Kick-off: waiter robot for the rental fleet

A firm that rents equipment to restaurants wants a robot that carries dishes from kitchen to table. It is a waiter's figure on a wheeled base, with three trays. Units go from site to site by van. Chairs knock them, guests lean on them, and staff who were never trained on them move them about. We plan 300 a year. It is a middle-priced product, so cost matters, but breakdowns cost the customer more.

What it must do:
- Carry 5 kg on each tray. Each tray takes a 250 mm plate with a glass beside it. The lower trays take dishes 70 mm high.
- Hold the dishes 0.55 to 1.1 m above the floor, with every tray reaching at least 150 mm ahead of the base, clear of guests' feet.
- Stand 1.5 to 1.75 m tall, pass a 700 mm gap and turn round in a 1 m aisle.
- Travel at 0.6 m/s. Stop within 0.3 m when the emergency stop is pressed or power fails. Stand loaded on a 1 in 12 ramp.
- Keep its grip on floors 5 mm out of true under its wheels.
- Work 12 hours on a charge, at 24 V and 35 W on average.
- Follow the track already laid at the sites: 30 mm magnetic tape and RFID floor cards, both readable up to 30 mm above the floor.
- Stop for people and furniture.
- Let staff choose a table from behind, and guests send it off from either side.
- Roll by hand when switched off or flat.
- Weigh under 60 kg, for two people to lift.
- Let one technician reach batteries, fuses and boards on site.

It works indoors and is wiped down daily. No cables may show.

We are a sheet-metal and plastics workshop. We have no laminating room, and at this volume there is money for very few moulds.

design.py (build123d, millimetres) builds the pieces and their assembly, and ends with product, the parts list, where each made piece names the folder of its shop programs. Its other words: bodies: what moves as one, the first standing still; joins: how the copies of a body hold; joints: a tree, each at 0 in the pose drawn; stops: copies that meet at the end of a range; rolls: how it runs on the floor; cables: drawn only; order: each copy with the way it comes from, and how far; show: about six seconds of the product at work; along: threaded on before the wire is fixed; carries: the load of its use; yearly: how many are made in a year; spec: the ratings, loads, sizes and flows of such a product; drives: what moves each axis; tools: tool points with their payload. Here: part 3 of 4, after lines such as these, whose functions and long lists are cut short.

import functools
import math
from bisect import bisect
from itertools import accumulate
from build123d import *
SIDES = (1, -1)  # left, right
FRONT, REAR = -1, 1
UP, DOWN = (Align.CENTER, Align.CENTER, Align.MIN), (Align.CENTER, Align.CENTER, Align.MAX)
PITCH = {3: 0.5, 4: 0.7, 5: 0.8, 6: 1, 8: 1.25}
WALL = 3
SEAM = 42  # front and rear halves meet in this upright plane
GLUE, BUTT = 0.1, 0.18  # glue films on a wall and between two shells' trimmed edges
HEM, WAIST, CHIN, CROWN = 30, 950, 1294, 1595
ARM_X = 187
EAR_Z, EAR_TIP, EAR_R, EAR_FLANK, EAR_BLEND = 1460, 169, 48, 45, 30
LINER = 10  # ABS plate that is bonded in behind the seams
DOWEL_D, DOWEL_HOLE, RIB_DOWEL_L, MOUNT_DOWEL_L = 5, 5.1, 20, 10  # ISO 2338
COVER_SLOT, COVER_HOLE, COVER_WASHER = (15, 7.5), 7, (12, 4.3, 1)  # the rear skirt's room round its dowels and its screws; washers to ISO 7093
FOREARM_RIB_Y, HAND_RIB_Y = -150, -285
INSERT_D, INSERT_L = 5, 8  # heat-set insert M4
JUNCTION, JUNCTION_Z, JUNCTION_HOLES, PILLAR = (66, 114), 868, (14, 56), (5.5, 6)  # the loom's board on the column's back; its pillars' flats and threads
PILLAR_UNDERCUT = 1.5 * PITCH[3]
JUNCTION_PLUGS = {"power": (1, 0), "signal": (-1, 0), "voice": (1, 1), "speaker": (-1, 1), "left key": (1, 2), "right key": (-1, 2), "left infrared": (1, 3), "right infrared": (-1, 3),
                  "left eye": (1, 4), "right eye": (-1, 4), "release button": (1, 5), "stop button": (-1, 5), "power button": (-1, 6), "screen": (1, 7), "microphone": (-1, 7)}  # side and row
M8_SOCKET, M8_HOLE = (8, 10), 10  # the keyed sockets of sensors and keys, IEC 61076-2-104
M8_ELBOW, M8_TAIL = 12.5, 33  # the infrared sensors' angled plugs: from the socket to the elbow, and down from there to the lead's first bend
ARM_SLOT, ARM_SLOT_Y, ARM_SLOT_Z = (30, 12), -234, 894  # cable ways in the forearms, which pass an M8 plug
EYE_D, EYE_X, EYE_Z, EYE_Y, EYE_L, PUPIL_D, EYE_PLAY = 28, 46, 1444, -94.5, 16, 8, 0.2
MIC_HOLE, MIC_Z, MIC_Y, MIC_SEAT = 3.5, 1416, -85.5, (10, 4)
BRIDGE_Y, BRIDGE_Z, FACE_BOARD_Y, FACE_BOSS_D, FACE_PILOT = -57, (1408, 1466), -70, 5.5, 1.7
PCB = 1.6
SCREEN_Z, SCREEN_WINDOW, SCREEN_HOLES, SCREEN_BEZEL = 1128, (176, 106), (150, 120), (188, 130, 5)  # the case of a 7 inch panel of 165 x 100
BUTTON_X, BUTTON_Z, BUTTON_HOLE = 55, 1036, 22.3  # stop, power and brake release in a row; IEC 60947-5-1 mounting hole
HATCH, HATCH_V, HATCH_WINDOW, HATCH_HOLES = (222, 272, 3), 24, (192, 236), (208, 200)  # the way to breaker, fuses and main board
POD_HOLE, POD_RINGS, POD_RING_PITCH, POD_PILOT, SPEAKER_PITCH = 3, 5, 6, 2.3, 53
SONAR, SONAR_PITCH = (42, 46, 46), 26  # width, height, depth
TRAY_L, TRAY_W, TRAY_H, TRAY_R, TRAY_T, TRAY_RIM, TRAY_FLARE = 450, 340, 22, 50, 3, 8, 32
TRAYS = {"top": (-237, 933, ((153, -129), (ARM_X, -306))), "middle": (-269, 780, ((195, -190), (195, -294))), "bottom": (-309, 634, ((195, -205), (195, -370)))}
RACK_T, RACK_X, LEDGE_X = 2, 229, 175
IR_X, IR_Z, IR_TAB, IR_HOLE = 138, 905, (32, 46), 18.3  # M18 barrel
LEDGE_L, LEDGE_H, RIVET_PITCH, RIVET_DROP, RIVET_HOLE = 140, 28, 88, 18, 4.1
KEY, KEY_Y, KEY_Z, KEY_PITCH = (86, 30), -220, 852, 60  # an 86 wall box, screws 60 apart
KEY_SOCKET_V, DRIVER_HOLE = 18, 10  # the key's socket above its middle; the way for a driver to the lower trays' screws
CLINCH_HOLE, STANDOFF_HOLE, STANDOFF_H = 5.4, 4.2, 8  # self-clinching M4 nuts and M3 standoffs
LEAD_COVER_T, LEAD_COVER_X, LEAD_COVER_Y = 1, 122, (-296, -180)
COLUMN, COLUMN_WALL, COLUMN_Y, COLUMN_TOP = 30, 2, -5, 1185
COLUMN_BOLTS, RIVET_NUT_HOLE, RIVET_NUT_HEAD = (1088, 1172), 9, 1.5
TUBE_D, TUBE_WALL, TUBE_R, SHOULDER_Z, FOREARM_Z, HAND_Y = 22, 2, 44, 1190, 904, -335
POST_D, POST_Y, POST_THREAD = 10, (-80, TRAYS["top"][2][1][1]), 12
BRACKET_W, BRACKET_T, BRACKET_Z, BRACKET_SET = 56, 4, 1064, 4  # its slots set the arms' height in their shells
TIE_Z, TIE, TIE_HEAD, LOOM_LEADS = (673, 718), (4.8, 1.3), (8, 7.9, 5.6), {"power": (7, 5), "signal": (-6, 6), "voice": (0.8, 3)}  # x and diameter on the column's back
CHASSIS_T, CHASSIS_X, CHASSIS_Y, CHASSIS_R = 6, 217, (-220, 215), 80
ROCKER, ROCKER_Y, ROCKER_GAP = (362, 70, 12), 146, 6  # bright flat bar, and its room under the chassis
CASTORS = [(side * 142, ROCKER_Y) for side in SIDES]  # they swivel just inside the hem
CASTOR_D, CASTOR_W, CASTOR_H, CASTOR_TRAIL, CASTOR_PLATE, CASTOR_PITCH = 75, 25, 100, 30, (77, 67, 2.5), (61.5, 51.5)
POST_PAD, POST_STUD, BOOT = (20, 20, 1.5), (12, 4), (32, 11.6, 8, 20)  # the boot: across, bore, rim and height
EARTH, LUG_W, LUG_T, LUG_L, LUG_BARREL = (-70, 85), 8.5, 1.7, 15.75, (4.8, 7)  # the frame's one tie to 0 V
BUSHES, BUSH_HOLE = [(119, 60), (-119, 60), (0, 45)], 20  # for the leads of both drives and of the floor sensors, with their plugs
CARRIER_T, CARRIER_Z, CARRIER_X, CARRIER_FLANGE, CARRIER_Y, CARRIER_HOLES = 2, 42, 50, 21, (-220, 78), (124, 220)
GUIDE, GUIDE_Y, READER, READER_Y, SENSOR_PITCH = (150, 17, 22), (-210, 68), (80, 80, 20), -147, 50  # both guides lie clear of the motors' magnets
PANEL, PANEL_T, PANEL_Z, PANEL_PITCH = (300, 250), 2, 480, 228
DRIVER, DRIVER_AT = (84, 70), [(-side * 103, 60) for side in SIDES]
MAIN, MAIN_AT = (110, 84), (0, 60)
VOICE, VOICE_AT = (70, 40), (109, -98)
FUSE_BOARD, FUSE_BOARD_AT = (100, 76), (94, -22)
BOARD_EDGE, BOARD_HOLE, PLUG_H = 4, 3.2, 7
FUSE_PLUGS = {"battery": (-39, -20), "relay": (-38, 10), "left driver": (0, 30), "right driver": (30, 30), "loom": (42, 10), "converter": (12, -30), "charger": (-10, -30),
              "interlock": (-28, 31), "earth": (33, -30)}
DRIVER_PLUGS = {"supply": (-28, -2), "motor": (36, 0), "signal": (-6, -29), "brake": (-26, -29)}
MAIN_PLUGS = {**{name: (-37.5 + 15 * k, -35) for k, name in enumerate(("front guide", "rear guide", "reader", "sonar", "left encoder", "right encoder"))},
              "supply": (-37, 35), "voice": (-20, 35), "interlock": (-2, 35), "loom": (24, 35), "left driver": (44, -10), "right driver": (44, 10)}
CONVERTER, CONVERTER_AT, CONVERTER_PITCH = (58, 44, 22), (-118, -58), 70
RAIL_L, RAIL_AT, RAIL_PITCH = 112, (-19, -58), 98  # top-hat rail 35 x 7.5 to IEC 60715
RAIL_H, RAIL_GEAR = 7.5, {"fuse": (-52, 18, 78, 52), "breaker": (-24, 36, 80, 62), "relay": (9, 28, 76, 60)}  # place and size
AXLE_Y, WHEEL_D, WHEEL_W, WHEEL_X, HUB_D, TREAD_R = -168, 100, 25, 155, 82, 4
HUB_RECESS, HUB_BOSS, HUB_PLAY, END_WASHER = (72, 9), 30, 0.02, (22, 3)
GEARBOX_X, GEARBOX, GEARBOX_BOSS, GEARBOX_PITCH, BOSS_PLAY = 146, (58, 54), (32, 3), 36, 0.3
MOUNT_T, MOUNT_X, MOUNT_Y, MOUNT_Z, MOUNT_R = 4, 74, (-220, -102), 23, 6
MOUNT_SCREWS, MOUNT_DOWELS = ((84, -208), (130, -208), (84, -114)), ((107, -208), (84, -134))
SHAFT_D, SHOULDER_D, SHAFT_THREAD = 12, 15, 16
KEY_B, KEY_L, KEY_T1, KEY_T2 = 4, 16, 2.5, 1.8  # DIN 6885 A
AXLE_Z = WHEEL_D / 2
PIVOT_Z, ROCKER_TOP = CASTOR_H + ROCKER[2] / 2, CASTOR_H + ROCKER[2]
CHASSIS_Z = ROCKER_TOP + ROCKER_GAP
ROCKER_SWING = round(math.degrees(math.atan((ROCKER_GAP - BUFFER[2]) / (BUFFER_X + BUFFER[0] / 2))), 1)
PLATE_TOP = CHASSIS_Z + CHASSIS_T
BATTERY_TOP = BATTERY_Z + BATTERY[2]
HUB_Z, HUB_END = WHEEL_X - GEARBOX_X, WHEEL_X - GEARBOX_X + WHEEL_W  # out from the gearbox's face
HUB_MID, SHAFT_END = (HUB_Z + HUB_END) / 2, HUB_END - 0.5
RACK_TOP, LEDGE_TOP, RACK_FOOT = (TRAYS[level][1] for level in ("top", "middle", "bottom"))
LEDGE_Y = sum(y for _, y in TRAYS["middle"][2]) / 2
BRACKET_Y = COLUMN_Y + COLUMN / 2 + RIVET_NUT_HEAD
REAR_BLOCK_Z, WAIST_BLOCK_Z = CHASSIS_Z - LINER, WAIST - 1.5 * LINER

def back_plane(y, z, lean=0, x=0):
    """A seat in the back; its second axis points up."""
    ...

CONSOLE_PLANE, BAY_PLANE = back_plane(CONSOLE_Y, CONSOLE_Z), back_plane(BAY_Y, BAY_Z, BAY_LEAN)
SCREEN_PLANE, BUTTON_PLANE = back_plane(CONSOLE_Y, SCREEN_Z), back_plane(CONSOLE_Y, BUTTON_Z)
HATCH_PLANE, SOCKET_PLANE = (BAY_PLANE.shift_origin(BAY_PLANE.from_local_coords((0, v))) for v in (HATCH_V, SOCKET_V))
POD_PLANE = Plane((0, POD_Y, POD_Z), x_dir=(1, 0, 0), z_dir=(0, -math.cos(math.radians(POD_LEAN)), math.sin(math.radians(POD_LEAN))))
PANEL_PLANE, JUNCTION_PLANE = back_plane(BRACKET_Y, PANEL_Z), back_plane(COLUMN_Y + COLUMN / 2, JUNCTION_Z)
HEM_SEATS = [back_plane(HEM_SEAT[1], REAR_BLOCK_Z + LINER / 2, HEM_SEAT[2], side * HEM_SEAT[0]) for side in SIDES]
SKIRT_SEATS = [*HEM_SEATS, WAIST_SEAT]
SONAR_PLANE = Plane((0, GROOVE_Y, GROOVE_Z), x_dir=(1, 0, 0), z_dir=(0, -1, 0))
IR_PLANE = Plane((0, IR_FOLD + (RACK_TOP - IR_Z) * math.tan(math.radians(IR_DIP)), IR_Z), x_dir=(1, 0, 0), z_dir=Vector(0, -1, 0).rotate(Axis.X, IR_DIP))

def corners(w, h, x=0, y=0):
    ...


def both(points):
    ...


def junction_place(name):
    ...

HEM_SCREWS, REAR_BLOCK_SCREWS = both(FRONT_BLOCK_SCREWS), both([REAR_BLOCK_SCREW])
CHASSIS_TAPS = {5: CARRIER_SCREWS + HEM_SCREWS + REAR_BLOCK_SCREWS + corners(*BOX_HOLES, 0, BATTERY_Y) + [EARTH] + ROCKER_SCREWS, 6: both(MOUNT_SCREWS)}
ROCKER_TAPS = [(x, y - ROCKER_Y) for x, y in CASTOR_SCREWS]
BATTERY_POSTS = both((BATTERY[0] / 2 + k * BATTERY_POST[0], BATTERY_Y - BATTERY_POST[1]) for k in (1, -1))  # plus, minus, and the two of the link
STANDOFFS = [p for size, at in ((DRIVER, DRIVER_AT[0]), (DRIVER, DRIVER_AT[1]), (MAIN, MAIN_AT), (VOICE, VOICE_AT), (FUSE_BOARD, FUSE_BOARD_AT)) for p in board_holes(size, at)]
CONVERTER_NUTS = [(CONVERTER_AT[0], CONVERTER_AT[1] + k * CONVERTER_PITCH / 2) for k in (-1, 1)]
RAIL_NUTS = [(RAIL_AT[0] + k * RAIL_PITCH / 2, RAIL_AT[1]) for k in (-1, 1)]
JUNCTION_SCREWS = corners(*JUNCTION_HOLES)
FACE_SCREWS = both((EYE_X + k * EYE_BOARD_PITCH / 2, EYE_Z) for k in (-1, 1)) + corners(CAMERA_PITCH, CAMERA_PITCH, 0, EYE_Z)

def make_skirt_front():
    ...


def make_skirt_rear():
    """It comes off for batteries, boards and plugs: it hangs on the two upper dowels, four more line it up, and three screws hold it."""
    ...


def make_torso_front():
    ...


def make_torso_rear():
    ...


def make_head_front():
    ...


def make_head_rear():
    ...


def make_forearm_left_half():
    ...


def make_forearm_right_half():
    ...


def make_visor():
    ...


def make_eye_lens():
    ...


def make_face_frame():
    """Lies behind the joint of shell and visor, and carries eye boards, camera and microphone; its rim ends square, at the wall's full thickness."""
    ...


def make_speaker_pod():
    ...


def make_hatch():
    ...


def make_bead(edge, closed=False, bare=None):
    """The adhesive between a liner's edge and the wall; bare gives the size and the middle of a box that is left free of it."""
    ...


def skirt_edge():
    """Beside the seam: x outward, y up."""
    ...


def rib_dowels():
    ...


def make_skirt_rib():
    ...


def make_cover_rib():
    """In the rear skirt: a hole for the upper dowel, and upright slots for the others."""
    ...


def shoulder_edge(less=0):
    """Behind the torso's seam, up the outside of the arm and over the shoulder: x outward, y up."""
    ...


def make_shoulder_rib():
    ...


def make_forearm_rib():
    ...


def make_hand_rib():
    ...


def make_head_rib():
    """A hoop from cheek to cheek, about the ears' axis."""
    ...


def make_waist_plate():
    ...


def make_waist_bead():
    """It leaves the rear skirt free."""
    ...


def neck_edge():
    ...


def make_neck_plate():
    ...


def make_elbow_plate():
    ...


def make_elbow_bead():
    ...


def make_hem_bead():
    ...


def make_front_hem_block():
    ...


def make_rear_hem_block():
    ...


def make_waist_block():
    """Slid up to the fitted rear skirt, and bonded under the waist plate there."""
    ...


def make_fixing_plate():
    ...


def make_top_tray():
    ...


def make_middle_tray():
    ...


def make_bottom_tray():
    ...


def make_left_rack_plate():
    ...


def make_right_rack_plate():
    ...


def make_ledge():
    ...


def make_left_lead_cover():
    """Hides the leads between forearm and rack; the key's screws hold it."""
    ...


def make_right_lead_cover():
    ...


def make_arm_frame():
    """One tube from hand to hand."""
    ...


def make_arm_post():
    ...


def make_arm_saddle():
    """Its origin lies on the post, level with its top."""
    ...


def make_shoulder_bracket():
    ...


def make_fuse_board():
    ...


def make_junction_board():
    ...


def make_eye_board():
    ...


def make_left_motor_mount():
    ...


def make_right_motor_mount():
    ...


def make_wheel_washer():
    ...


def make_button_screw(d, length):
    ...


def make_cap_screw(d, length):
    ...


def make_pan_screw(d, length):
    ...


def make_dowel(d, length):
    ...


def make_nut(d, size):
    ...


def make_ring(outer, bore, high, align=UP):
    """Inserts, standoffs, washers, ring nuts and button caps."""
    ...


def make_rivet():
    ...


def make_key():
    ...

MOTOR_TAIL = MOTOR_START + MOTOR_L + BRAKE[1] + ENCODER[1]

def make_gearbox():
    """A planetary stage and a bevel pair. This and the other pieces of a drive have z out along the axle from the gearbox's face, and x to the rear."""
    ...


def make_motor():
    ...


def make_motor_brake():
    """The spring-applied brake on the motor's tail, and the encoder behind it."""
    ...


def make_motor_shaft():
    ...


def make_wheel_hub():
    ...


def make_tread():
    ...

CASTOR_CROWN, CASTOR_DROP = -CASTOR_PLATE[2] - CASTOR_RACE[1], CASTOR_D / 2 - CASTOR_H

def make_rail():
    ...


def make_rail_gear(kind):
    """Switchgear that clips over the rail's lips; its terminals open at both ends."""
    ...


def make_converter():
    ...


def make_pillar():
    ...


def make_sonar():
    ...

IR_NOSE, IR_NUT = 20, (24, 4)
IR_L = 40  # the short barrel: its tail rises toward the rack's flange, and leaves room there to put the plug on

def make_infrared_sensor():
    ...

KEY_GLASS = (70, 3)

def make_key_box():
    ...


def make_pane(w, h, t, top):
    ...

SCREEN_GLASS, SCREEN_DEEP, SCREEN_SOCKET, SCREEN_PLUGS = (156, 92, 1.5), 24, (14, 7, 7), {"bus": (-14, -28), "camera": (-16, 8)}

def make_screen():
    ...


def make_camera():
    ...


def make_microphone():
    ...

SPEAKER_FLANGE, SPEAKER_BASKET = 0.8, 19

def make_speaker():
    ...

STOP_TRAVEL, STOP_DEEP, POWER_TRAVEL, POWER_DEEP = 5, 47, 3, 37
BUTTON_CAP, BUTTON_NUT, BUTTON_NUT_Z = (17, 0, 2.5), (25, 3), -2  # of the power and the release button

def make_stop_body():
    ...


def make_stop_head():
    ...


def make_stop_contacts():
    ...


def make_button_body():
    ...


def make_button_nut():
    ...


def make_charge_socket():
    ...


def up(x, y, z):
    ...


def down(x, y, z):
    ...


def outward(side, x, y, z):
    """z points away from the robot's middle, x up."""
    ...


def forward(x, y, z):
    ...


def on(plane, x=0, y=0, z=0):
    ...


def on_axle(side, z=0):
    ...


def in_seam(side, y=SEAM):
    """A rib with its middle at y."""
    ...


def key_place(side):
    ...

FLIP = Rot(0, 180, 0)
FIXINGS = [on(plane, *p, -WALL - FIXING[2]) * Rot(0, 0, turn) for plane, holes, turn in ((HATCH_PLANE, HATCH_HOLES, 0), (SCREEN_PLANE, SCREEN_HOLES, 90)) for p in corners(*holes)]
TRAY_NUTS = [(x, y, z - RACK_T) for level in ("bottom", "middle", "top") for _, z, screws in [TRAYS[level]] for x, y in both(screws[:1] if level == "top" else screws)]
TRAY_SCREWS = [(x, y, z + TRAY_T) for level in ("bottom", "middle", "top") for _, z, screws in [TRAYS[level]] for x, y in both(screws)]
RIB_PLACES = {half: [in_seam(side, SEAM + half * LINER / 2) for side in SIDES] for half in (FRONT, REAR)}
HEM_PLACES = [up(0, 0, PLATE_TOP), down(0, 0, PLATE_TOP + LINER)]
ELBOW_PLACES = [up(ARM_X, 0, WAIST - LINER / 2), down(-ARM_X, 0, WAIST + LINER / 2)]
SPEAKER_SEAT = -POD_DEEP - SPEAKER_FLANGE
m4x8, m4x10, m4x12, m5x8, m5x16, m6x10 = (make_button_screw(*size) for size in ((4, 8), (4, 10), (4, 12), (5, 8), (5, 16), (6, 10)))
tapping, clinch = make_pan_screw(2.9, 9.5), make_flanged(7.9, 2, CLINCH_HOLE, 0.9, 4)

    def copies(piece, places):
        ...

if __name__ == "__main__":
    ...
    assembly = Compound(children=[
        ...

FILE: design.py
        on(PANEL_PLANE, *FUSE_BOARD_AT, STANDOFF_H) * make_fuse_board(),  # Fuse board-1
        *copies(make_pan_screw(3, 6), [on(PANEL_PLANE, *p, STANDOFF_H + PCB) for p in STANDOFFS]),  # Board screw
        on(PANEL_PLANE, *CONVERTER_AT, PANEL_T) * Rot(0, 0, 90) * make_converter(),  # Converter-1
        *copies(m4x8, [on(PANEL_PLANE, *p, PANEL_T + 3) for p in CONVERTER_NUTS]),  # Converter screw
        on(PANEL_PLANE, *RAIL_AT, PANEL_T) * make_rail(),  # Rail-1
        *copies(make_button_screw(4, 6), [on(PANEL_PLANE, *p, PANEL_T + 1) for p in RAIL_NUTS]),  # Rail screw
        on(PANEL_PLANE, RAIL_GEAR["fuse"][0], RAIL_AT[1], PANEL_T) * make_rail_gear("fuse"),  # Fuse holder-1
        on(PANEL_PLANE, RAIL_GEAR["breaker"][0], RAIL_AT[1], PANEL_T) * make_rail_gear("breaker"),  # Breaker-1
        on(PANEL_PLANE, RAIL_GEAR["relay"][0], RAIL_AT[1], PANEL_T) * make_rail_gear("relay"),  # Drive relay-1
        *copies(make_pillar(), [on(JUNCTION_PLANE, *p) for p in JUNCTION_SCREWS]),  # Junction pillar
        on(JUNCTION_PLANE, z=STANDOFF_H) * make_junction_board(),  # Junction board-1
        *copies(make_pan_screw(3, 6), [on(JUNCTION_PLANE, *p, STANDOFF_H + PCB) for p in JUNCTION_SCREWS]),  # Junction screw
        # drive units
        up(0, 0, 0) * make_left_motor_mount(),  # Left motor mount-1
        up(0, 0, 0) * make_right_motor_mount(),  # Right motor mount-1
        *copies(make_dowel(DOWEL_D, MOUNT_DOWEL_L), [down(x, y, PLATE_TOP) for x, y in both(MOUNT_DOWELS)]),  # Mount dowel
        *copies(m6x10, [down(side * x, y, CHASSIS_Z - MOUNT_T) for side in SIDES for x, y in MOUNT_SCREWS]),  # Mount screw
        *copies(make_gearbox(), [on_axle(side) for side in SIDES]),  # Gearbox
        *copies(make_motor(), [on_axle(side) for side in SIDES]),  # Motor
        *copies(make_motor_brake(), [on_axle(side) for side in SIDES]),  # Motor brake
        *copies(make_motor_shaft(), [on_axle(side) for side in SIDES]),  # Motor shaft
        *copies(make_button_screw(5, 12), [on_axle(side, MOUNT_T) * Pos(*p) for side in SIDES for p in corners(GEARBOX_PITCH, GEARBOX_PITCH)]),  # Motor screw
        *copies(make_key(), [on_axle(side, HUB_MID) * Pos(SHAFT_D / 2 - KEY_T1, 0) * Rot(0, 90, 0) for side in SIDES]),  # Wheel key
        *copies(make_wheel_hub(), [on_axle(side) for side in SIDES]),  # Wheel hub
        *copies(make_tread(), [on_axle(side) for side in SIDES]),  # Tread
        *copies(make_wheel_washer(), [on_axle(side, HUB_END) for side in SIDES]),  # Wheel washer
        *copies(make_button_screw(4, 16), [on_axle(side, HUB_END + END_WASHER[1]) for side in SIDES]),  # Wheel screw
        # skirt
        up(0, 0, 0) * make_skirt_front(),  # Skirt front-1
        up(0, 0, 0) * make_skirt_rear(),  # Skirt rear-1
        *copies(make_skirt_rib(), RIB_PLACES[FRONT]),  # Skirt rib
        *copies(make_cover_rib(), RIB_PLACES[REAR]),  # Cover rib
        *copies(make_bead(skirt_edge()), RIB_PLACES[FRONT] + RIB_PLACES[REAR]),  # Rib adhesive
        *copies(make_dowel(DOWEL_D, RIB_DOWEL_L), [forward(side * x, SEAM - LINER + RIB_DOWEL_L, z) for side in SIDES for x, z in rib_dowels()]),  # Rib dowel
        *copies(make_front_hem_block(), HEM_PLACES),  # Front hem block
        *copies(make_hem_bead(), HEM_PLACES),  # Hem adhesive
        *copies(m5x16, [up(x, y, PLATE_TOP + LINER) for x, y in HEM_SCREWS]),  # Hem screw
        up(0, 0, REAR_BLOCK_Z) * make_rear_hem_block(),  # Rear hem block-1
        *copies(m5x16, [down(x, y, REAR_BLOCK_Z) for x, y in REAR_BLOCK_SCREWS]),  # Block screw
        up(0, 0, WAIST - LINER / 2) * make_waist_plate(),  # Waist plate-1
        up(0, 0, WAIST - LINER / 2) * make_waist_bead(),  # Waist adhesive-1
        up(0, 0, WAIST_BLOCK_Z) * make_waist_block(),  # Waist block-1
        *copies(make_ring(INSERT_D, 4, INSERT_L, DOWN), [on(seat, z=-WALL - GLUE) for seat in SKIRT_SEATS]),  # Skirt insert
        *copies(make_ring(*COVER_WASHER), [on(seat) for seat in SKIRT_SEATS]),  # Skirt washer
        *copies(m4x12, [on(seat, z=COVER_WASHER[2]) for seat in SKIRT_SEATS]),  # Skirt screw
        on(SONAR_PLANE) * make_sonar(),  # Ultrasonic sensor-1
        *copies(make_button_screw(3, 10), [on(SONAR_PLANE, side * SONAR_PITCH / 2, 0, -WALL) * FLIP for side in SIDES]),  # Ultrasonic screw
        on(POD_PLANE) * make_speaker_pod(),  # Speaker pod-1
        on(POD_PLANE, z=SPEAKER_SEAT) * make_speaker(),  # Speaker-1
        *copies(tapping, [on(POD_PLANE, x, y, SPEAKER_SEAT) * FLIP for x, y in corners(SPEAKER_PITCH, SPEAKER_PITCH)]),  # Speaker screw
        *copies(make_fixing_plate(), FIXINGS),  # Fixing plate
        on(HATCH_PLANE) * make_hatch(),  # Hatch-1
        *copies(m4x10, [on(HATCH_PLANE, *p, HATCH[2]) for p in corners(*HATCH_HOLES)]),  # Hatch screw
        on(SOCKET_PLANE, z=-WALL) * make_charge_socket(),  # Charge socket-1
        on(SOCKET_PLANE) * make_nut(16, (18, 2)),  # Charge socket nut-1
        # torso and arms
        up(0, 0, 0) * make_torso_front(),  # Torso front-1
        up(0, 0, 0) * make_torso_rear(),  # Torso rear-1
        up(0, 0, CHIN - LINER / 2) * make_neck_plate(),  # Neck plate-1
        up(0, 0, CHIN - LINER / 2) * make_bead(neck_edge(), True),  # Neck adhesive-1
        *copies(make_elbow_plate(), ELBOW_PLACES),  # Elbow plate
        *copies(make_elbow_bead(), ELBOW_PLACES),  # Elbow adhesive
        *copies(make_shoulder_rib(), [in_seam(side) for side in SIDES]),  # Shoulder rib

        *copies(make_bead(shoulder_edge()), [in_seam(side) for side in SIDES]),  # Shoulder adhesive
        *copies(make_forearm_rib(), [forward(side * ARM_X, FOREARM_RIB_Y + LINER / 2, FOREARM_Z) for side in SIDES]),  # Forearm rib
        *copies(make_hand_rib(), [forward(side * ARM_X, HAND_RIB_Y + LINER / 2, FOREARM_Z) for side in SIDES]),  # Hand rib
        *copies(make_forearm_left_half(), [up(side * ARM_X, 0, 0) for side in SIDES]),  # Forearm left half
        *copies(make_forearm_right_half(), [up(side * ARM_X, 0, 0) for side in SIDES]),  # Forearm right half
        up(0, 0, 0) * make_arm_frame(),  # Arm frame-1
        *copies(make_arm_post(), [up(x, y, RACK_TOP - RACK_T) for x, y in both((ARM_X, y) for y in POST_Y)]),  # Arm post
        *copies(make_arm_saddle(), [up(side * ARM_X, POST_Y[1], RACK_TOP - RACK_T) * Rot(0, 0, a) for side, a in zip(SIDES, (0, 180))]),  # Arm saddle
        up(0, 0, 0) * make_shoulder_bracket(),  # Shoulder bracket-1
        *copies(make_cap_screw(6, 20), [on(back_plane(BRACKET_Y + BRACKET_T, z)) for z in COLUMN_BOLTS]),  # Shoulder bolt
        on(SCREEN_PLANE) * make_screen(),  # Touch screen-1
        on(SCREEN_PLANE) * make_pane(*SCREEN_GLASS, SCREEN_BEZEL[2]),  # Touch screen glass-1
        *copies(m4x12, [on(SCREEN_PLANE, *p, SCREEN_BEZEL[2]) for p in corners(*SCREEN_HOLES)]),  # Screen screw
        on(BUTTON_PLANE, BUTTON_X) * make_stop_body(),  # Stop button body-1
        on(BUTTON_PLANE, BUTTON_X) * make_stop_head(),  # Stop button head-1
        on(BUTTON_PLANE, BUTTON_X, 0, -WALL) * make_ring(29, 22, 6, DOWN),  # Stop button nut-1
        on(BUTTON_PLANE, BUTTON_X) * make_stop_contacts(),  # Stop button contacts-1
        on(BUTTON_PLANE) * make_button_body(),  # Power button body-1
        on(BUTTON_PLANE) * make_ring(*BUTTON_CAP),  # Power button cap-1
        on(BUTTON_PLANE, z=-WALL - BUTTON_NUT_Z) * make_button_nut(),  # Power button nut-1
        on(BUTTON_PLANE, -BUTTON_X) * make_button_body(),  # Release button body-1
        on(BUTTON_PLANE, -BUTTON_X) * make_ring(*BUTTON_CAP),  # Release button cap-1
        on(BUTTON_PLANE, -BUTTON_X, 0, -WALL - BUTTON_NUT_Z) * make_button_nut(),  # Release button nut-1
        # head
        up(0, 0, 0) * make_head_front(),  # Head front-1
        up(0, 0, 0) * make_head_rear(),  # Head rear-1
        forward(0, SEAM + LINER / 2, EAR_Z) * make_head_rib(),  # Head rib-1
        up(0, 0, 0) * make_visor(),  # Visor-1
        up(0, 0, 0) * make_face_frame(),  # Face frame-1
        *copies(make_eye_lens(), [forward(side * EYE_X, EYE_Y, EYE_Z) for side in SIDES]),  # Eye lens
        *copies(make_eye_board(), [forward(side * EYE_X, FACE_BOARD_Y, EYE_Z) for side in SIDES]),  # Eye board
        forward(0, FACE_BOARD_Y, EYE_Z) * make_camera(),  # Camera-1
        *copies(make_pan_screw(2.2, 6.5), [forward(x, FACE_BOARD_Y - PCB, z) for x, z in FACE_SCREWS]),  # Face screw
        forward(0, MIC_Y, MIC_Z) * make_microphone(),  # Microphone-1
        # rack
        up(0, 0, 0) * make_left_rack_plate(),  # Left rack plate-1
        up(0, 0, 0) * make_right_rack_plate(),  # Right rack plate-1
        *copies(make_ledge(), [up(0, LEDGE_Y, LEDGE_TOP) * Rot(0, 0, a) for a in (0, 180)]),  # Ledge
        *copies(make_rivet(), [outward(side, RACK_X + RACK_T, LEDGE_Y + k * RIVET_PITCH / 2, LEDGE_TOP - RIVET_DROP) for side in SIDES for k in (-1, 1)]),  # Ledge rivet
        *copies(clinch, [down(*p) for p in TRAY_NUTS]),  # Tray nut
        *copies(m4x10, [up(side * ARM_X, POST_Y[0], RACK_TOP) for side in SIDES]),  # Rack screw
        up(0, *TRAYS["bottom"][:2]) * make_bottom_tray(),  # Bottom tray-1
        up(0, *TRAYS["middle"][:2]) * make_middle_tray(),  # Middle tray-1
        up(0, *TRAYS["top"][:2]) * make_top_tray(),  # Top tray-1
        *copies(m4x8, [up(*p) for p in TRAY_SCREWS[:-2]]),  # Tray screw
        *copies(m4x12, [up(*p) for p in TRAY_SCREWS[-2:]]),  # Hand screw
        *copies(make_key_box(), [key_place(side) for side in SIDES]),  # Exit key
        *copies(make_pane(KEY_GLASS[0], *KEY_GLASS, KEY[1] - 1), [key_place(side) for side in SIDES]),  # Exit key glass
        up(0, 0, 0) * make_left_lead_cover(),  # Left lead cover-1
        up(0, 0, 0) * make_right_lead_cover(),  # Right lead cover-1
        *copies(m4x10, [key_place(side) * Pos(k * KEY_PITCH / 2, 0, -RACK_T - LEAD_COVER_T) * FLIP for side in SIDES for k in (-1, 1)]),  # Key screw
        *copies(make_infrared_sensor(), [on(IR_PLANE, side * IR_X) for side in SIDES]),  # Infrared sensor
        *copies(make_nut(18, IR_NUT), [on(IR_PLANE, side * IR_X, 0, z) for side in SIDES for z in (0, -RACK_T - IR_NUT[1])]),  # Infrared sensor nut
    ])


# ---------------------------------------------------------------- the product

def made(material, finish, *names, **more):
    return {name: {"folder": name.lower().replace(" ", "_"), "material": material, "finish": finish, **more} for name in names}


def standard(size, *names, **more):
    return {name: {"bought": size, **more} for name in names}


def unit(name, material, finish, grams, **more):
    return {"bought": name, "material": material, "finish": finish, "grams": grams, **more}


def thread(d, start, end, male=False, pitch=None):
    return {"male": male, "d": d, "pitch": pitch or PITCH[d], "from": list(start), "to": list(end)}


def threads(d, places, z0, z1):
    return [thread(d, (x, y, z0), (x, y, z1)) for x, y in places]


def nos(name, *numbers):
    return [f"{name}-{n}" for n in numbers]


def every(name, count):
    return nos(name, *range(1, count + 1))


def joined(how, piece, *others):
    return [[piece, other, how] for other in others]


def put(names, way=None, travel=60, **more):
    return {"put": [names] if isinstance(names, str) else names, **({"from": list(way), "travel": travel} if way else {}), **more}


def group(name, *steps):
    return {"group": name, "steps": list(steps)}


def spot(plane, x=0, y=0, z=0):
    return tuple(round(v, 1) for v in plane.from_local_coords((x, y, z)))


def cable(d, *route, colour="black"):
    """Straight from point to point, with bends of 3.5 diameters."""
    path = FilletPolyline(*route, radius=3.5 * d).wire()
    count = math.ceil(path.length / 10)
    return {"d": d, "finish": f"{colour} rubber", "through": [["chassis", [round(v, 1) for v in path @ (k / count)]] for k in range(count + 1)]}


def on_panel(u, v, w):
    return spot(PANEL_PLANE, u, v, w)


def board_plug(board, at, out):
    """This and the next give a lead's end, and the point where it first turns."""
    return [on_panel(board[0] + at[0], board[1] + at[1], w) for w in (STANDOFF_H + PCB + PLUG_H, out)]


def main_plug(name, out):
    return board_plug(MAIN_AT, MAIN_PLUGS[name], out)


def driver_plug(k, name, out):
    return board_plug(DRIVER_AT[k], DRIVER_PLUGS[name], out)


def voice_plug(k, out):
    return board_plug(VOICE_AT, (17 * k, -14), out)


def terminal(kind, end, u, w, out):
    return [on_panel(RAIL_GEAR[kind][0] + u, RAIL_AT[1] + end * (RAIL_GEAR[kind][2] / 2 + v), w) for v in (0, out)]


def fuse_plug(name, out):
    return board_plug(FUSE_BOARD_AT, FUSE_PLUGS[name], out)


def converter_lead(end, out):
    return [on_panel(CONVERTER_AT[0] + 14, CONVERTER_AT[1] + end * (CONVERTER[0] / 2 + v), 12) for v in (0, out)]


def junction(name, out):
    return [spot(JUNCTION_PLANE, *junction_place(name), STANDOFF_H + PCB + PLUG_H + w) for w in (0, out)]


def post(k, out):
    return [(*BATTERY_POSTS[k], BATTERY_TOP + POST_STUD[1] + z) for z in (0, out)]


def screen_plug(name, out):
    return [spot(SCREEN_PLANE, *SCREEN_PLUGS[name], w - SCREEN_DEEP) for w in (SCREEN_SOCKET[2], -out)]


def into(end):
    return end[::-1]


def from_drive(k, dx, dy, v):
    """From the socket on a motor's tail, up through its bush to the height v of the panel."""
    x, y = BUSHES[k][0] + dx, BUSHES[k][1] + dy
    return [(x, AXLE_Y + MOTOR_TAIL, AXLE_Z), (x, y, AXLE_Z), (x, y, PANEL_Z + v)]


def from_floor(y, z, dx, dy):
    """From a floor sensor's socket, along the carrier at the height z and up through the middle bush."""
    return [(0, y, CARRIER_Z + M8_SOCKET[1]), (0, y, z), *[(BUSHES[2][0] + dx, BUSHES[2][1] + dy, high) for high in (z, 220)]]


def past_the_rail(k, name):
    """Up between fuse holder and converter to the main board."""
    u, w = -76 - 4 * k, 54 + 4 * k
    return [on_panel(u, -130, w), on_panel(u, -6, w), *into(main_plug(name, w))]


def up_the_column(lead, out):
    """Under both ties to the junction board."""
    (x, d), end = LOOM_LEADS[lead], junction(lead, out)
    return [*[(x, COLUMN_Y + (COLUMN + d) / 2 + 0.3, z) for z in (TIE_Z[0] - 30, TIE_Z[1] + 24)], (*end[1][:2], end[1][2] - 34), *into(end)]


def through_waist(name):
    """From the junction board up through the waist plate's slot; the lower rows' leads lie further back."""
    end = junction(name, 68 - 7 * JUNCTION_PLUGS[name][1])
    return [*end, (*end[1][:2], WAIST + 12)]


def down_the_arm(side, name, out):
    """Over the armpit, through the elbow plate's notch, round the tube and under it through the forearm's rib, to its slot."""
    x = ARM_X + 2 * out
    way = [(76, 26 + 2 * out, 1010), (112, 20 + 2 * out, 1116), (x, 20 + 2 * out, 1116), (x, SEAM - 16, 1000), (x, SEAM - 16, 940), (ARM_X + 19 * out, -6, 914), (ARM_X + 19 * out, -50, 896),
           (ARM_X + 4 * out, -120, 886), (ARM_X + 4 * out, -172, 886), (ARM_X + 14 * out, ARM_SLOT_Y + 14, ARM_SLOT_Z), (ARM_X + 28 * out, ARM_SLOT_Y - 8, ARM_SLOT_Z)]
    return [*through_waist(name), *[(side * x, y, z) for x, y, z in way]]


def up_the_neck(name, x):
    return [*through_waist(name), (x, 26, 1020), (x, 26, 1210), (x, 34, CHIN), (x, 20, 1360)]


LOW, HIGH = -1, 1
HANDS = ("left", "right")
X, Y, Z, NX, NY, NZ = (1, 0, 0), (0, 1, 0), (0, 0, 1), (-1, 0, 0), (0, -1, 0), (0, 0, -1)
POD_OUT, BAY_OUT, HEM_OUT = tuple(POD_PLANE.z_dir), tuple(BAY_PLANE.z_dir), tuple(HEM_SEATS[0].z_dir)
POD_IN, BAY_IN, IR_OUT = tuple(-POD_PLANE.z_dir), tuple(-BAY_PLANE.z_dir), tuple(IR_PLANE.z_dir)
WHITE, IVORY, FRAME_PAINT, S235 = "#f2f2f0 plastic", "#dcd9cf plastic", "dark grey paint", "mild steel S235"
GEAR_MOTOR = "right-angle gear motor 24 V 2.8 A, 25 to 1, 132 rpm, 2.25 N m, keyed shaft 12 for 500 N across, spring-applied brake 0.06 N m, encoder"
WHEEL = "drive wheel 100 x 25, rubber on aluminium, bore 12 with keyway, 60 kg"
CASTOR = "swivel castor, top plate 77 x 67, 75 x 25 rubber, 60 kg"
STOP = "emergency stop button 22 mm for a 3 mm panel, twist release, 1 NC, 6 A"
POWER = "latching push button 22 mm for a 3 mm panel, lit 24 V, 5 A"
RELEASE = "panel push button 22 mm, momentary, flush, 5 A"
SOCKET = "GX16 charge socket for a 3 mm panel, 3 pins, 7 A"
SCREEN = "7 inch touch screen with controller, panel mount, 12 V 4 W"
EXIT_KEY = "touch exit key in a surface box 86 x 86, lit, 12 V, with socket"
INFRARED = "infrared proximity sensor M18 x 1, short barrel, 800 mm, 12 V, with socket"
# each liner, its bead of adhesive, and the shells that this bonds it to
BONDS = {**{f"{rib} rib-{n}": (f"Rib adhesive-{n + k}", shell) for rib, k, shell in (("Skirt", 0, "Skirt front-1"), ("Cover", 2, "Skirt rear-1")) for n in (1, 2)},
         **{f"Front hem block-{n}": (f"Hem adhesive-{n}", "Skirt front-1") for n in (1, 2)},
         **{f"Shoulder rib-{n}": (f"Shoulder adhesive-{n}", "Torso front-1", "Torso rear-1") for n in (1, 2)},
         **{f"Elbow plate-{n}": (f"Elbow adhesive-{n}", "Torso front-1", "Torso rear-1", f"Forearm left half-{n}", f"Forearm right half-{n}") for n in (1, 2)},
         "Waist plate-1": ("Waist adhesive-1", "Skirt front-1", "Torso front-1", "Torso rear-1"),
         "Neck plate-1": ("Neck adhesive-1", "Torso front-1", "Torso rear-1", "Head front-1", "Head rear-1")}


def bond_in(liners, way, travel):
    """Each liner gets its bead, and goes in with it wet."""
    return [step for liner in liners for step in (group(f"wet {liner.lower()}", put(liner), put(BONDS[liner][0], in_place="poured")), put(f"@wet {liner.lower()}", way, travel))]


def rocker_steps():
    """The rocker is built aside with its castors and both blocks, and screwed under the chassis."""
    ends = ((1, NY, Y), (2, Y, NY))
    return [*[group(f"rocker bearing {n}", put(f"Rocker block-{n}"), put(f"Rocker bush-{n}", back, 20)) for n, _, back in ends],
            group("castors", put("Rocker-1"), *[put(f"Rocker pin-{n}", out, 30) for n, out, _ in ends], put(every("Rocker buffer", 2), Z, 20),
                  *[put([f"Castor {part}-{n}" for part in ("plate", "fork", "wheel")], NZ, 40) for n in (1, 2)], put(every("Castor screw", 8), NZ, 20),
                  *[put(f"@rocker bearing {n}", out, 20) for n, out, _ in ends]),
            put("@castors", NZ, 40), put(every("Rocker screw", 4), NZ, 40)]


def drive_steps(k):
    """A drive unit is built aside, and goes up on its two dowels."""
    n, hand, out, back = k + 1, HANDS[k], (SIDES[k], 0, 0), (-SIDES[k], 0, 0)
    return [group(f"{hand} drive", put(f"{hand.capitalize()} motor mount-1"), put([f"{part}-{n}" for part in ("Gearbox", "Motor", "Motor brake", "Motor shaft")], back, 50),
                  put(nos("Motor screw", *range(4 * k + 1, 4 * k + 5)), out, 50), put(f"Wheel key-{n}", Y, 30), put([f"Wheel hub-{n}", f"Tread-{n}"], out, 40),
                  put(f"Wheel washer-{n}", out, 20), put(f"Wheel screw-{n}", out, 30)),
            put(f"@{hand} drive", NZ, 130), put(nos("Mount screw", *range(3 * k + 1, 3 * k + 4)), NZ, 100)]


def key_steps(k):
    """Key and infrared sensor are plugged in before the cover goes up round their leads; the key's screws then hold both."""
    n, hand, out, back = k + 1, HANDS[k], (SIDES[k], 0, 0), (-SIDES[k], 0, 0)
    return [put([f"Exit key-{n}", f"Exit key glass-{n}"], out, 20), put(f"{hand.capitalize()} lead cover-1", path=[[0, 0, -52], [0, -300, 0]]),
            put(nos("Key screw", 2 * k + 1, 2 * k + 2), back, 30)]


def rack_steps(k):
    n, hand = k + 1, HANDS[k]
    return group(f"{hand} rack", put(f"{hand.capitalize()} rack plate-1"), put(nos("Tray nut", n, n + 2, n + 8), NZ, 20),
                 put(f"Infrared sensor nut-{2 * k + 2}", Y, 30), put(f"Infrared sensor-{n}", IR_OUT, 70), put(f"Infrared sensor nut-{2 * k + 1}", IR_OUT, 30))


product = {
    "name": "Restaurant waiter robot",
    "yearly": 300,
    "pieces": {
        **made("ABS", WHITE, "Skirt front", "Skirt rear", "Torso front", "Torso rear", "Head front", "Head rear", "Forearm left half", "Forearm right half", "Hatch",
               "Skirt rib", "Cover rib", "Shoulder rib", "Forearm rib", "Hand rib", "Head rib", "Waist plate", "Neck plate", "Elbow plate", "Front hem block", "Rear hem block", "Waist block"),
        **made("ABS", IVORY, "Top tray", "Middle tray", "Bottom tray"),
        **made("acrylic", "#0a0a0c plastic", "Visor"),
        **made("acrylic", "#fffdf0 plastic", "Eye lens"),
        **made("ABS", "black plastic", "Face frame"),
        **made("PA12", "black plastic", "Speaker pod"),
        **made("stainless steel 304", "stainless steel", "Left rack plate", "Right rack plate", "Ledge"),
        **made(S235, FRAME_PAINT, "Column", "Column foot", "Arm frame", "Arm post", "Arm saddle", "Shoulder bracket", "Battery box", "Board panel"),
        **made(S235, FRAME_PAINT, "Chassis", threads=[t for d, places in CHASSIS_TAPS.items() for t in threads(d, places, CHASSIS_T, 0)]),
        **made(S235, FRAME_PAINT, "Left motor mount", "Right motor mount"),
        **made(S235, "zinc steel", "Fixing plate", "Wheel washer", "Rocker block"),
        **made(S235, "zinc steel", "Rocker", threads=threads(8, ROCKER_TAPS, ROCKER[2] / 2, -ROCKER[2] / 2)),
        **made("aluminium 5052-H32", "aluminium", "Sensor carrier"),
        **made("aluminium 5052-H32", "white paint", "Left lead cover", "Right lead cover"),
        **made("rubber", "black rubber", "Battery pad"),
        **made("FR4", "green", "Main board", "Driver board", "Fuse board", "Junction board", "Eye board"),
        # Screws in metal get medium thread locker; those that clamp ABS have a nylon patch, and are tightened to 0.5 N m.
        **standard("ISO7380 M8x12", "Castor screw"), **standard("ISO7380 M5x30", "Rocker screw"), **standard("ISO7380 M6x10", "Mount screw"), **standard("ISO7380 M6x16", "Foot screw"), **standard("ISO7380 M6x20", "Panel screw"),
        **standard("ISO7380 M5x8", "Box screw", "Earth screw", "Carrier screw"), **standard("ISO7380 M5x12", "Motor screw"), **standard("ISO7380 M5x16", "Hem screw", "Block screw"),
        **standard("ISO7380 M4x6", "Rail screw"), **standard("ISO7380 M4x8", "Converter screw"), **standard("ISO7380 M4x10", "Sensor screw"), **standard("ISO7380 M4x16", "Wheel screw"),
        **standard("ISO7380 M4x8", "Tray screw", finish="stainless steel"),
        **standard("ISO7380 M4x10", "Hatch screw", "Rack screw", "Key screw", finish="stainless steel"),
        **standard("ISO7380 M4x12", "Screen screw", "Hand screw", "Skirt screw", finish="stainless steel"),
        **standard("ISO7380 M3x10", "Ultrasonic screw"), **standard("ISO7045 M3x6", "Board screw", "Junction screw"),
        **standard("ISO4762 M6x20", "Shoulder bolt"), **standard("TAPPING 2.9x9.5", "Speaker screw"), **standard("TAPPING 2.2x6.5", "Face screw"),
        **standard("ISO2338 5x10", "Mount dowel"), **standard("ISO2338 5x20", "Rib dowel"), **standard("ISO2338 8x30", "Rocker pin"), **standard("INSERT M4x8", "Skirt insert"),
        **standard("CLINCH M4", "Panel nut"), **standard("STANDOFF M3x8", "Standoff"),
        **standard("CLINCH M4", "Tray nut", finish="stainless steel"),  # the hardened grade, for stainless sheet
        "Rivet nut": unit("blind rivet nut M6, flat head, sheet 0.5-3, steel", "zinc steel", "zinc steel", 4.3, threads=threads(6, [(0, 0)], -7.5, -14)),
        "Ledge rivet": unit("blind rivet 4 x 8, dome, stainless, grip 3 to 5", "stainless steel 304", "stainless steel", 1.3, set=True),
        "Wheel key": unit("parallel key DIN6885 A 4 x 4 x 16, steel C45", "steel C45", "bright steel", 1.9),
        "Rocker bush": unit("flanged plain bush 8 x 10 x 10, flange 15, plastic", "filled pa6 with solid lubricant", "dark grey plastic", 0.55),
        "Rocker buffer": unit("self-adhesive solid rubber strip 30 x 4, cut to length", "rubber", "black rubber", 4.5),
        "Skirt washer": unit("large or penny washer ISO7093 M4, 12 x 1, zinc steel", "zinc steel", "zinc steel", 0.8),
        **{f"{place} adhesive": unit("two-part methacrylate resin adhesive for ABS, gap-filling, bond lines of 0.5 to 4 mm", "resin", WHITE, grams)
           for place, grams in (("Rib", 17), ("Hem", 2), ("Waist", 10), ("Neck", 6), ("Elbow", 4), ("Shoulder", 8))},
        "Earth lug": unit("bare ring terminal 4 mm2, M5", "copper, tinned", "tin", 1.5),
        "Snap bush": unit("nylon snap bushing for a 20 mm hole, panel to 6.4 mm", "pa66", "black plastic", 1.2, flexible=True),
        "Battery cushion": unit("self-adhesive foam tape 20 x 4, cut to length", "EPDM foam", "black rubber", 1.5),
        "Battery strap": unit("webbing strap 25 mm with acetal cam buckle", "polyester webbing", "black fabric", 25, flexible=True),
        "Post boot": unit("insulating boot for an M5 battery post", "rubber", "black rubber", 6, flexible=True),
        "Column cap": unit("pyramid tube end plug for tube 30 x 30 x 2", "LDPE", "black plastic", 6),
        "Cable tie": unit("nylon cable tie, 4.8 wide, 220 N", "pa66", "natural white nylon", 1.45),
        "Gearbox": unit(GEAR_MOTOR, "steel and aluminium", "aluminium", 750, threads=threads(5, corners(GEARBOX_PITCH, GEARBOX_PITCH), 0, -10)),
        "Motor": unit(GEAR_MOTOR, "zinc steel", "grey zinc steel", 580),
        "Motor brake": unit(GEAR_MOTOR, "steel", "blackened steel", 220),
        "Motor shaft": unit(GEAR_MOTOR, "steel C45", "steel", 90, threads=threads(4, [(0, 0)], SHAFT_END, SHAFT_END - SHAFT_THREAD)),
        "Wheel hub": unit(WHEEL, "aluminium", "aluminium", 185),
        "Tread": unit(WHEEL, "rubber", "#3a3a3c rubber", 75),
        "Castor plate": unit(CASTOR, "zinc steel", "zinc steel", 153),
        "Castor fork": unit(CASTOR, "zinc steel", "zinc steel", 194),
        "Castor wheel": unit(CASTOR, "rubber", "grey", 92),
        "Battery": unit("sealed lead-acid battery 12 V 22 Ah, 181 x 77 x 167", "ABS and lead", "black plastic", 6300),
        "Rail": unit("top-hat rail 35 x 7.5, IEC 60715, cut to length", "zinc steel", "zinc steel", 40),
        "Fuse holder": unit("rail clip fuse holder with fuse 10 x 38, 20 A", "PA6", "light grey plastic", 60),
        "Breaker": unit("rail clip DC circuit breaker, 2 poles, 16 A", "PA6", "white plastic", 220),
        "Drive relay": unit("rail clip power relay with coil diode, 24 V coil, 20 A contact with tungsten pre-contact for capacitor inrush", "PA6", "blue plastic", 90),
        "Junction pillar": unit("male-female hexagon standoff M3 x 8 + 6, 5.5 across flats, brass", "brass", "brass", 1.8,
                                threads=[thread(3, (0, 0, -PILLAR_UNDERCUT), (0, 0, -PILLAR[1]), True), *threads(3, [(0, 0)], STANDOFF_H, STANDOFF_H - PILLAR[1])]),
        "Converter": unit("potted DC converter 24 V to 12 V 3 A", "aluminium", "aluminium", 90),
        "Voice module": unit("voice and radio module with 5 W amplifier, 12 V", "FR4", "blue", 22),
        "Guide sensor": unit("magnetic guide sensor, 16 points, RS485, 12 V", "aluminium", "black", 110, threads=threads(4, both([(SENSOR_PITCH / 2, 0)]), 0, -10)),
        "Card reader": unit("RFID floor card reader, RS485, 12 V", "ABS", "black plastic", 130, threads=threads(4, both([(SENSOR_PITCH / 2, 0)]), 0, -10)),
        "Ultrasonic sensor": unit("ultrasonic obstacle sensor, 3 m, 12 V", "ABS", "black plastic", 70, threads=threads(3, both([(SONAR_PITCH / 2, 0)]), 0, 8)),
        "Infrared sensor": unit(INFRARED, "PBT", "black plastic", 30, threads=[thread(18, (0, 0, IR_NOSE), (0, 0, IR_NOSE - IR_L), True, 1)]),
        "Infrared sensor nut": unit(INFRARED, "PBT", "black plastic", 2, threads=[thread(18, (0, 0, 0), (0, 0, IR_NUT[1]), pitch=1)]),
        "Exit key": unit(EXIT_KEY, "ABS", "#b9bbbd plastic", 110, threads=threads(4, both([(KEY_PITCH / 2, 0)]), 0, 10)),
        "Exit key glass": unit(EXIT_KEY, "acrylic", "#0a0a0c plastic", 18),
        "Touch screen": unit(SCREEN, "ABS", "black plastic", 400),
        "Touch screen glass": unit(SCREEN, "glass", "#101820 plastic", 55),
        "Camera": unit("USB camera module 33 x 33 with M12 lens, 5 V", "FR4", "black", 12),
        "Microphone": unit("electret microphone 9.7 mm with lead, -44 dB", "aluminium", "aluminium", 0.6),
        "Speaker": unit("loudspeaker with square frame, 66 mm, 4 ohm, 5 W", "zinc steel", "black", 138),
        "Stop button body": unit(STOP, "pa6", "yellow plastic", 14, threads=[thread(22, (0, 0, -13), (0, 0, -0.5), True, 1.5)]),
        "Stop button head": unit(STOP, "pa6", "red plastic", 14),
        "Stop button nut": unit(STOP, "pa6", "grey plastic", 4, threads=[thread(22, (0, 0, -6), (0, 0, 0), pitch=1.5)]),
        "Stop button contacts": unit(STOP, "pa6", "grey plastic", 17),
        **{f"{button} button {part}": entry for button, name in (("Power", POWER), ("Release", RELEASE)) for part, entry in (
            ("body", unit(name, "stainless steel 304", "stainless steel", 29, threads=[thread(22, (0, 0, 0), (0, 0, -16), True, 1)])),
            ("cap", unit(name, "stainless steel 304", "stainless steel", 5)),
            ("nut", unit(name, "nickel brass", "nickel", 5, threads=[thread(22, (0, 0, BUTTON_NUT_Z), (0, 0, BUTTON_NUT_Z - BUTTON_NUT[1]), pitch=1)])))},
        "Charge socket": unit(SOCKET, "zinc alloy, nickel plated", "nickel", 12, threads=[thread(16, (0, 0, 0), (0, 0, 11.5), True, 1)]),
        "Charge socket nut": unit(SOCKET, "brass, nickel plated", "nickel", 1.4, threads=[thread(16, (0, 0, 0), (0, 0, 2), pitch=1)]),
    },
    "bodies": {
        "chassis": ["Chassis-1"],
        **{f"{hand} wheel": [f"{name}-{n}" for name in ("Wheel hub", "Tread", "Motor shaft", "Wheel key", "Wheel washer", "Wheel screw")] for n, hand in enumerate(HANDS, 1)},
        "rocker": ["Rocker-1", *every("Rocker pin", 2), *every("Rocker buffer", 2), *every("Castor plate", 2), *every("Castor screw", 8)],
        **{f"castor {part} {n}": [f"Castor {part}-{n}"] for part in ("fork", "wheel") for n in (1, 2)},
        "stop head": ["Stop button head-1"],
        "power cap": ["Power button cap-1"],
        "release cap": ["Release button cap-1"],
    },
    "joins": [
        # gap-filling methacrylate; each seam lies on ribs and plates, which line its halves up
        *[j for liner, (bead, *shells) in BONDS.items() for j in joined("glue", bead, liner, *shells)], *joined("glue", "Waist plate-1", "Waist block-1"),
        *joined("glue", "Skirt rib-1", *nos("Rib dowel", 1, 2, 3)), *joined("glue", "Skirt rib-2", *nos("Rib dowel", 4, 5, 6)),
        *joined("glue", "Skirt rear-1", *every("Fixing plate", 4)),
        *joined("glue", "Torso rear-1", "Torso front-1", *nos("Fixing plate", 5, 6, 7, 8)),
        *[[f"Forearm left half-{n}", f"Forearm right half-{n}", "glue"] for n in (1, 2)], *joined("glue", "Arm frame-1", *every("Forearm rib", 2), *every("Hand rib", 2)),
        *[j for n in (1, 2) for hand in HANDS for j in joined("glue", f"Forearm {hand} half-{n}", f"Forearm rib-{n}", f"Hand rib-{n}")],
        *joined("glue", "Head front-1", "Head rear-1", "Head rib-1", "Face frame-1"), *joined("glue", "Head rear-1", "Head rib-1"),
        *joined("glue", "Visor-1", *every("Eye lens", 2)), *joined("glue", "Face frame-1", "Microphone-1"), *joined("glue", "Touch screen-1", "Touch screen glass-1"),
        ["Visor-1", "Face frame-1", "glue"], ["Skirt front-1", "Speaker pod-1", "glue"],  # double-sided tape, peeled off to reach eyes, camera and speaker
        *joined("glue", "Battery box-1", *every("Battery cushion", 6)), *joined("glue", "Rocker-1", *every("Rocker buffer", 2)),  # by their own adhesive backing
        # MAG fillet welds; the saddles are TIG welded in their chamfers and dressed flush
        *joined("weld", "Column-1", "Column foot-1"), *joined("weld", "Arm frame-1", "Shoulder bracket-1", *every("Arm post", 4)),
        *[[f"Arm post-{n + 2}", f"Arm saddle-{n}", "weld"] for n in (1, 2)],
        *joined("tie", "Column-1", *every("Cable tie", 2)), *[[bush, "Chassis-1", "snap"] for bush in every("Snap bush", 3)],
        *[j for n in (1, 2) for j in joined("tie", f"Battery strap-{n}", f"Battery-{n}", "Chassis-1") + joined("press", f"Battery-{n}", *nos("Post boot", n, n + 2))],
        *joined("press", "Chassis-1", *every("Mount dowel", 4)), *joined("press", "Column-1", "Column cap-1"),
        *joined("press", "Rocker-1", *every("Rocker pin", 2)), *[[f"Rocker block-{n}", f"Rocker bush-{n}", "press"] for n in (1, 2)],
        *joined("crimp", "Column-1", *every("Rivet nut", 4)),  # their necks are upset behind the tube's wall
        *joined("press", "Rear hem block-1", *every("Skirt insert", 2)), *joined("press", "Waist block-1", "Skirt insert-3"),  # melted in by a hot tip
        *joined("press", "Board panel-1", *every("Standoff", len(STANDOFFS)), *every("Panel nut", 4)),  # these and the tray nuts clinch: the sheet flows into their undercut
        *joined("clamp", "Rail-1", "Fuse holder-1", "Breaker-1", "Drive relay-1"),
        *[j for n, hand in enumerate(("Left", "Right"), 1) for j in (
            *joined("press", f"{hand} rack plate-1", *nos("Tray nut", n, n + 2, n + 8)), *joined("press", f"Ledge-{n}", *nos("Tray nut", n + 4, n + 6)))],
    ],
    "joints": [
        *[{"name": f"{hand} wheel", "type": "hinge", "on": "chassis", "moves": f"{hand} wheel", "at": [side * GEARBOX_X, AXLE_Y, AXLE_Z], "axis": X} for hand, side in zip(HANDS, SIDES)],
        {"name": "rocker", "type": "hinge", "on": "chassis", "moves": "rocker", "at": [0, ROCKER_Y, PIVOT_Z], "axis": Y, "range": [-ROCKER_SWING, ROCKER_SWING]},
        *[joint for n, (x, y) in enumerate(CASTORS, 1) for joint in (
            {"name": f"castor swivel {n}", "type": "hinge", "on": "rocker", "moves": f"castor fork {n}", "at": [x, y, CASTOR_H + CASTOR_CROWN], "axis": Z},
            {"name": f"castor wheel {n}", "type": "hinge", "on": f"castor fork {n}", "moves": f"castor wheel {n}", "at": [x, y + CASTOR_TRAIL, CASTOR_D / 2], "axis": X})],
        {"name": "stop button", "type": "slide", "on": "chassis", "moves": "stop head", "at": spot(BUTTON_PLANE, BUTTON_X), "axis": NY, "range": [0, STOP_TRAVEL]},
        *[{"name": f"{name} button", "type": "slide", "on": "chassis", "moves": f"{name} cap", "at": spot(BUTTON_PLANE, u), "axis": NY, "range": [0, POWER_TRAVEL]}
          for name, u in (("power", 0), ("release", -BUTTON_X))],
    ],
    "stops": [{"joint": "rocker", "at": -side * ROCKER_SWING, "between": [f"Rocker buffer-{n}", "Chassis-1"]} for n, side in enumerate(SIDES, 1)],
    # 115 rpm gives 0.6 m/s; near tables, known by the floor cards, the controller holds it to 0.3. Each driver's comparators hold the current to 5 A forward, which is the peak, and to 1.5 A in braking, which is 1.2 to 1.5 m/s2 loaded
    # with gears of 80 to 70% efficiency. The spring brakes give 1.5 N m a wheel, 60 N in all: with the gears' drag a stop within 0.17 m, and a hold on a ramp of 1 in 12.
    "drives": [{"joint": f"{hand} wheel", "by": [f"Gearbox-{n}", f"Motor shaft-{n}"], "rated": 2.25, "peak": 3.75, "speed": 690, "brake": True} for n, hand in enumerate(HANDS, 1)],
    "rolls": {"along": NY, "wheels": [*([f"{hand} wheel", f"Tread-{n}"] for n, hand in enumerate(HANDS, 1)), *([f"castor wheel {n}", f"Castor wheel-{n}"] for n in (1, 2))]},
    "tools": [{"on": f"{level.capitalize()} tray-1", "at": [0, y, z + TRAY_T], "payload_kg": 5} for level, (y, z, _) in TRAYS.items()],
    "carries": [{"on": [f"{level.capitalize()} tray-1"], "newtons": 49} for level in TRAYS],
    # Supply rails
    #   24 V battery: two 12 V 22 Ah blocks in series, plus through the 20 A fuse, both poles through the 16 A breaker to the fuse board, so that
    #     a short from any post to the frame trips it, and the batteries float when it is off. The charger feeds that board 3 A, fused at 5 A.
    #   24 V logic, 2 A, fused at 3 A: up the power loom, through the power button and back; it feeds the converter and the stop chain.
    #   Stop chain, 40 mA: 24 V logic, the stop button's closed contact, the coil of the drive relay, the main board's latch, 0 V. Switching on, the button, the watchdog
    #     and the charge plug each clear the latch, which also disables both drivers; only a start from the screen sets it, and only if 24 V drive is dead.
    #   24 V release, 0.3 A, from the same 3 A fuse ahead of the power button: while the release button is held it lifts both brakes and clears the latch, so that
    #     the robot can be wheeled when it is off, stopped or at fault. The controller ends work at 22 V; the brakes lift down to 18 V, or on the charger alone.
    #   24 V drive, 5.2 A a side at peak: through the drive relay's contact and a 7.5 A fuse to each driver board, for its motor and its brake.
    #   12 V, 3 A: from the converter to the main board, which passes it to sensors, voice module, screen, keys and eyes, and makes its own 5 V.
    #   0 V is tied to the frame at one point, by a lead from the fuse board to the earth screw, whose seat is masked from the paint.
    # Motors: each hangs on the full bridge of its driver board, the right one with its cores crossed; each encoder goes to its own 5 V plug of the main board, a JST PH where the 12 V sensors have XH.
    # Brakes, 0.15 A: each hangs on its driver's brake output, and closes when that driver is disabled or loses its supply, unless the release button is held.
    # A wheel whose encoder falls behind while its current rises has met something: the controller disables both drivers.
    # Inputs of the main board: both guide sensors, the card reader and the ultrasonic sensor (RS485, a lead each); the interlock lead from the
    #   fuse board (stop chain, relay coil, 24 V drive, the charge socket's third pin); by the signal loom and the junction board the screen (RS485), both
    #   infrared sensors and both exit keys. Its output for the eye boards goes the same way. Speaker and microphone hang on the voice module, the camera on the screen.
    # The leads of sensors and keys have a plug at each end. Those in the arms are laid before the shells close; their ends at the rack are plugged just before the lead covers go on, all others while the rear skirt is off.
    "cables": [
        cable(4, *post(2, 40), *into(post(3, 40)), colour="red"),
        cable(4, *post(0, 40), *into(terminal("fuse", LOW, 0, 30, 42)), colour="red"),
        cable(4, *post(1, 36), *into(terminal("breaker", LOW, -9, 44, 42))),
        cable(3.5, *terminal("fuse", HIGH, 0, 36, 16), *into(terminal("breaker", HIGH, 9, 36, 15)), colour="red"),
        cable(3.5, *terminal("breaker", LOW, 9, 42, 16), on_panel(40, -114, 42), *into(fuse_plug("battery", 42)), colour="red"),

        cable(3.5, *terminal("breaker", HIGH, -9, 48, 16), on_panel(34, -2, 48), *into(fuse_plug("battery", 48))),
        cable(5, *terminal("relay", HIGH, -6, 38, 28), *into(fuse_plug("relay", 40))),
        cable(3, *fuse_plug("earth", 36), on_panel(100, -140, 36), *[(EARTH[0], y, PLATE_TOP + LUG_BARREL[0] / 2) for y in (40, EARTH[1] - LUG_L)], colour="green"),
        cable(5, spot(SOCKET_PLANE, z=-WALL - 12), spot(SOCKET_PLANE, z=-110), *into(fuse_plug("charger", 56))),
        cable(4, *fuse_plug("left driver", 46), on_panel(60, 20, 46), on_panel(-100, 14, 40), *into(driver_plug(0, "supply", 40))),
        cable(4, *fuse_plug("right driver", 40), *into(driver_plug(1, "supply", 40))),
        cable(4, *fuse_plug("converter", 32), on_panel(60, -132, 24), *into(converter_lead(LOW, 45))),
        cable(3.5, *converter_lead(HIGH, 18), on_panel(-58, 14, 34), *into(main_plug("supply", 34))),
        cable(4, *fuse_plug("interlock", 66), *into(main_plug("interlock", 66))),
        *[lead for k, hand in enumerate(HANDS) for lead in (
            cable(3.5, *from_drive(k, -4.5, -2, -10), *into(driver_plug(k, "motor", 46)), colour="red"),
            cable(2.5, *from_drive(k, 4.5, -2, -10), *into(driver_plug(k, "brake", 46))),
            cable(3, *from_drive(k, 0, 4, 0), *into(main_plug(f"{hand} encoder", 84 - 28 * k))),
            cable(3, *driver_plug(k, "signal", 52 - 20 * k), *into(main_plug(f"{hand} driver", 52 - 20 * k))))],
        cable(3, *from_floor(GUIDE_Y[0], 86, -4, 2), *past_the_rail(0, "front guide")),
        cable(3, *from_floor(GUIDE_Y[1], 68, 0, -3), *past_the_rail(1, "rear guide")),
        cable(3, *from_floor(READER_Y, 76, 4, 2), *past_the_rail(2, "reader")),
        cable(3, spot(SONAR_PLANE, z=-M8_SOCKET[1]), spot(SONAR_PLANE, z=-50), (88, 70, 230), *past_the_rail(3, "sonar")),
        cable(3, *main_plug("voice", 38), on_panel(-10, 118, 38), on_panel(58, 112, 24), on_panel(58, 28, 24), on_panel(38, 8, 24), on_panel(38, -76, 24), *into(voice_plug(-1, 32))),
        cable(5, *fuse_plug("loom", 76), on_panel(-7, 120, 76), *up_the_column("power", 30)),
        cable(6, *main_plug("loom", 50), on_panel(6, 132, 50), *up_the_column("signal", 30)),
        cable(3, *voice_plug(1, 34), on_panel(148, -70, 34), on_panel(148, 110, 34), *up_the_column("voice", 52)),
        cable(3, *junction("speaker", 16), (-44, 44, 826), (-44, -24, 776), *[spot(POD_PLANE, 0, v, SPEAKER_SEAT - SPEAKER_BASKET - 1) for v in (-60, -29)]),
        cable(4, *through_waist("screen"), *into(screen_plug("bus", 20))),
        cable(3, *through_waist("stop button"), *[spot(BUTTON_PLANE, BUTTON_X, v, 8 - STOP_DEEP) for v in (-40, -19)]),
        *[cable(3, *through_waist(f"{name} button"), (-u, 38, 1000), *[spot(BUTTON_PLANE, u, 0, -POWER_DEEP - w) for w in (17, 0)]) for name, u in (("power", 0), ("release", -BUTTON_X))],
        *[lead for hand, side in zip(HANDS, SIDES) for lead in (
            cable(2.5, *down_the_arm(side, f"{hand} key", 1), (side * 219, KEY_Y - 30, 874), *[(side * x, KEY_Y, KEY_Z + KEY_SOCKET_V) for x in (196, RACK_X + RACK_T - M8_SOCKET[1])]),
            cable(2.5, *down_the_arm(side, f"{hand} infrared", -1),
                  *[spot(IR_PLANE, side * IR_X, -v, IR_NOSE - IR_L - M8_SOCKET[1] - w) for v, w in ((M8_TAIL, M8_ELBOW), (0, M8_ELBOW), (0, 0))]),
            cable(2.5, *up_the_neck(f"{hand} eye", side * 20), (side * EYE_X, -24, EYE_Z), (side * EYE_X, FACE_BOARD_Y + 6, EYE_Z)))],
        cable(2, *up_the_neck("microphone", 0), (0, -20, MIC_Z), (0, MIC_Y, MIC_Z)),
        cable(3, *screen_plug("camera", 43), (16, 25, 1210), (15, 40, CHIN), (8, 30, 1390), (0, -14, EYE_Z), (0, FACE_BOARD_Y + 4, EYE_Z)),
    ],
    "order": [
        put("Chassis-1"), put(every("Mount dowel", 4), NZ, 20), put(every("Snap bush", 3), Z, 20),
        group("column", put("Column foot-1"), put("Column-1", Z, 30), put(every("Rivet nut", 4), Y, 30), put("Column cap-1", Z, 20)),
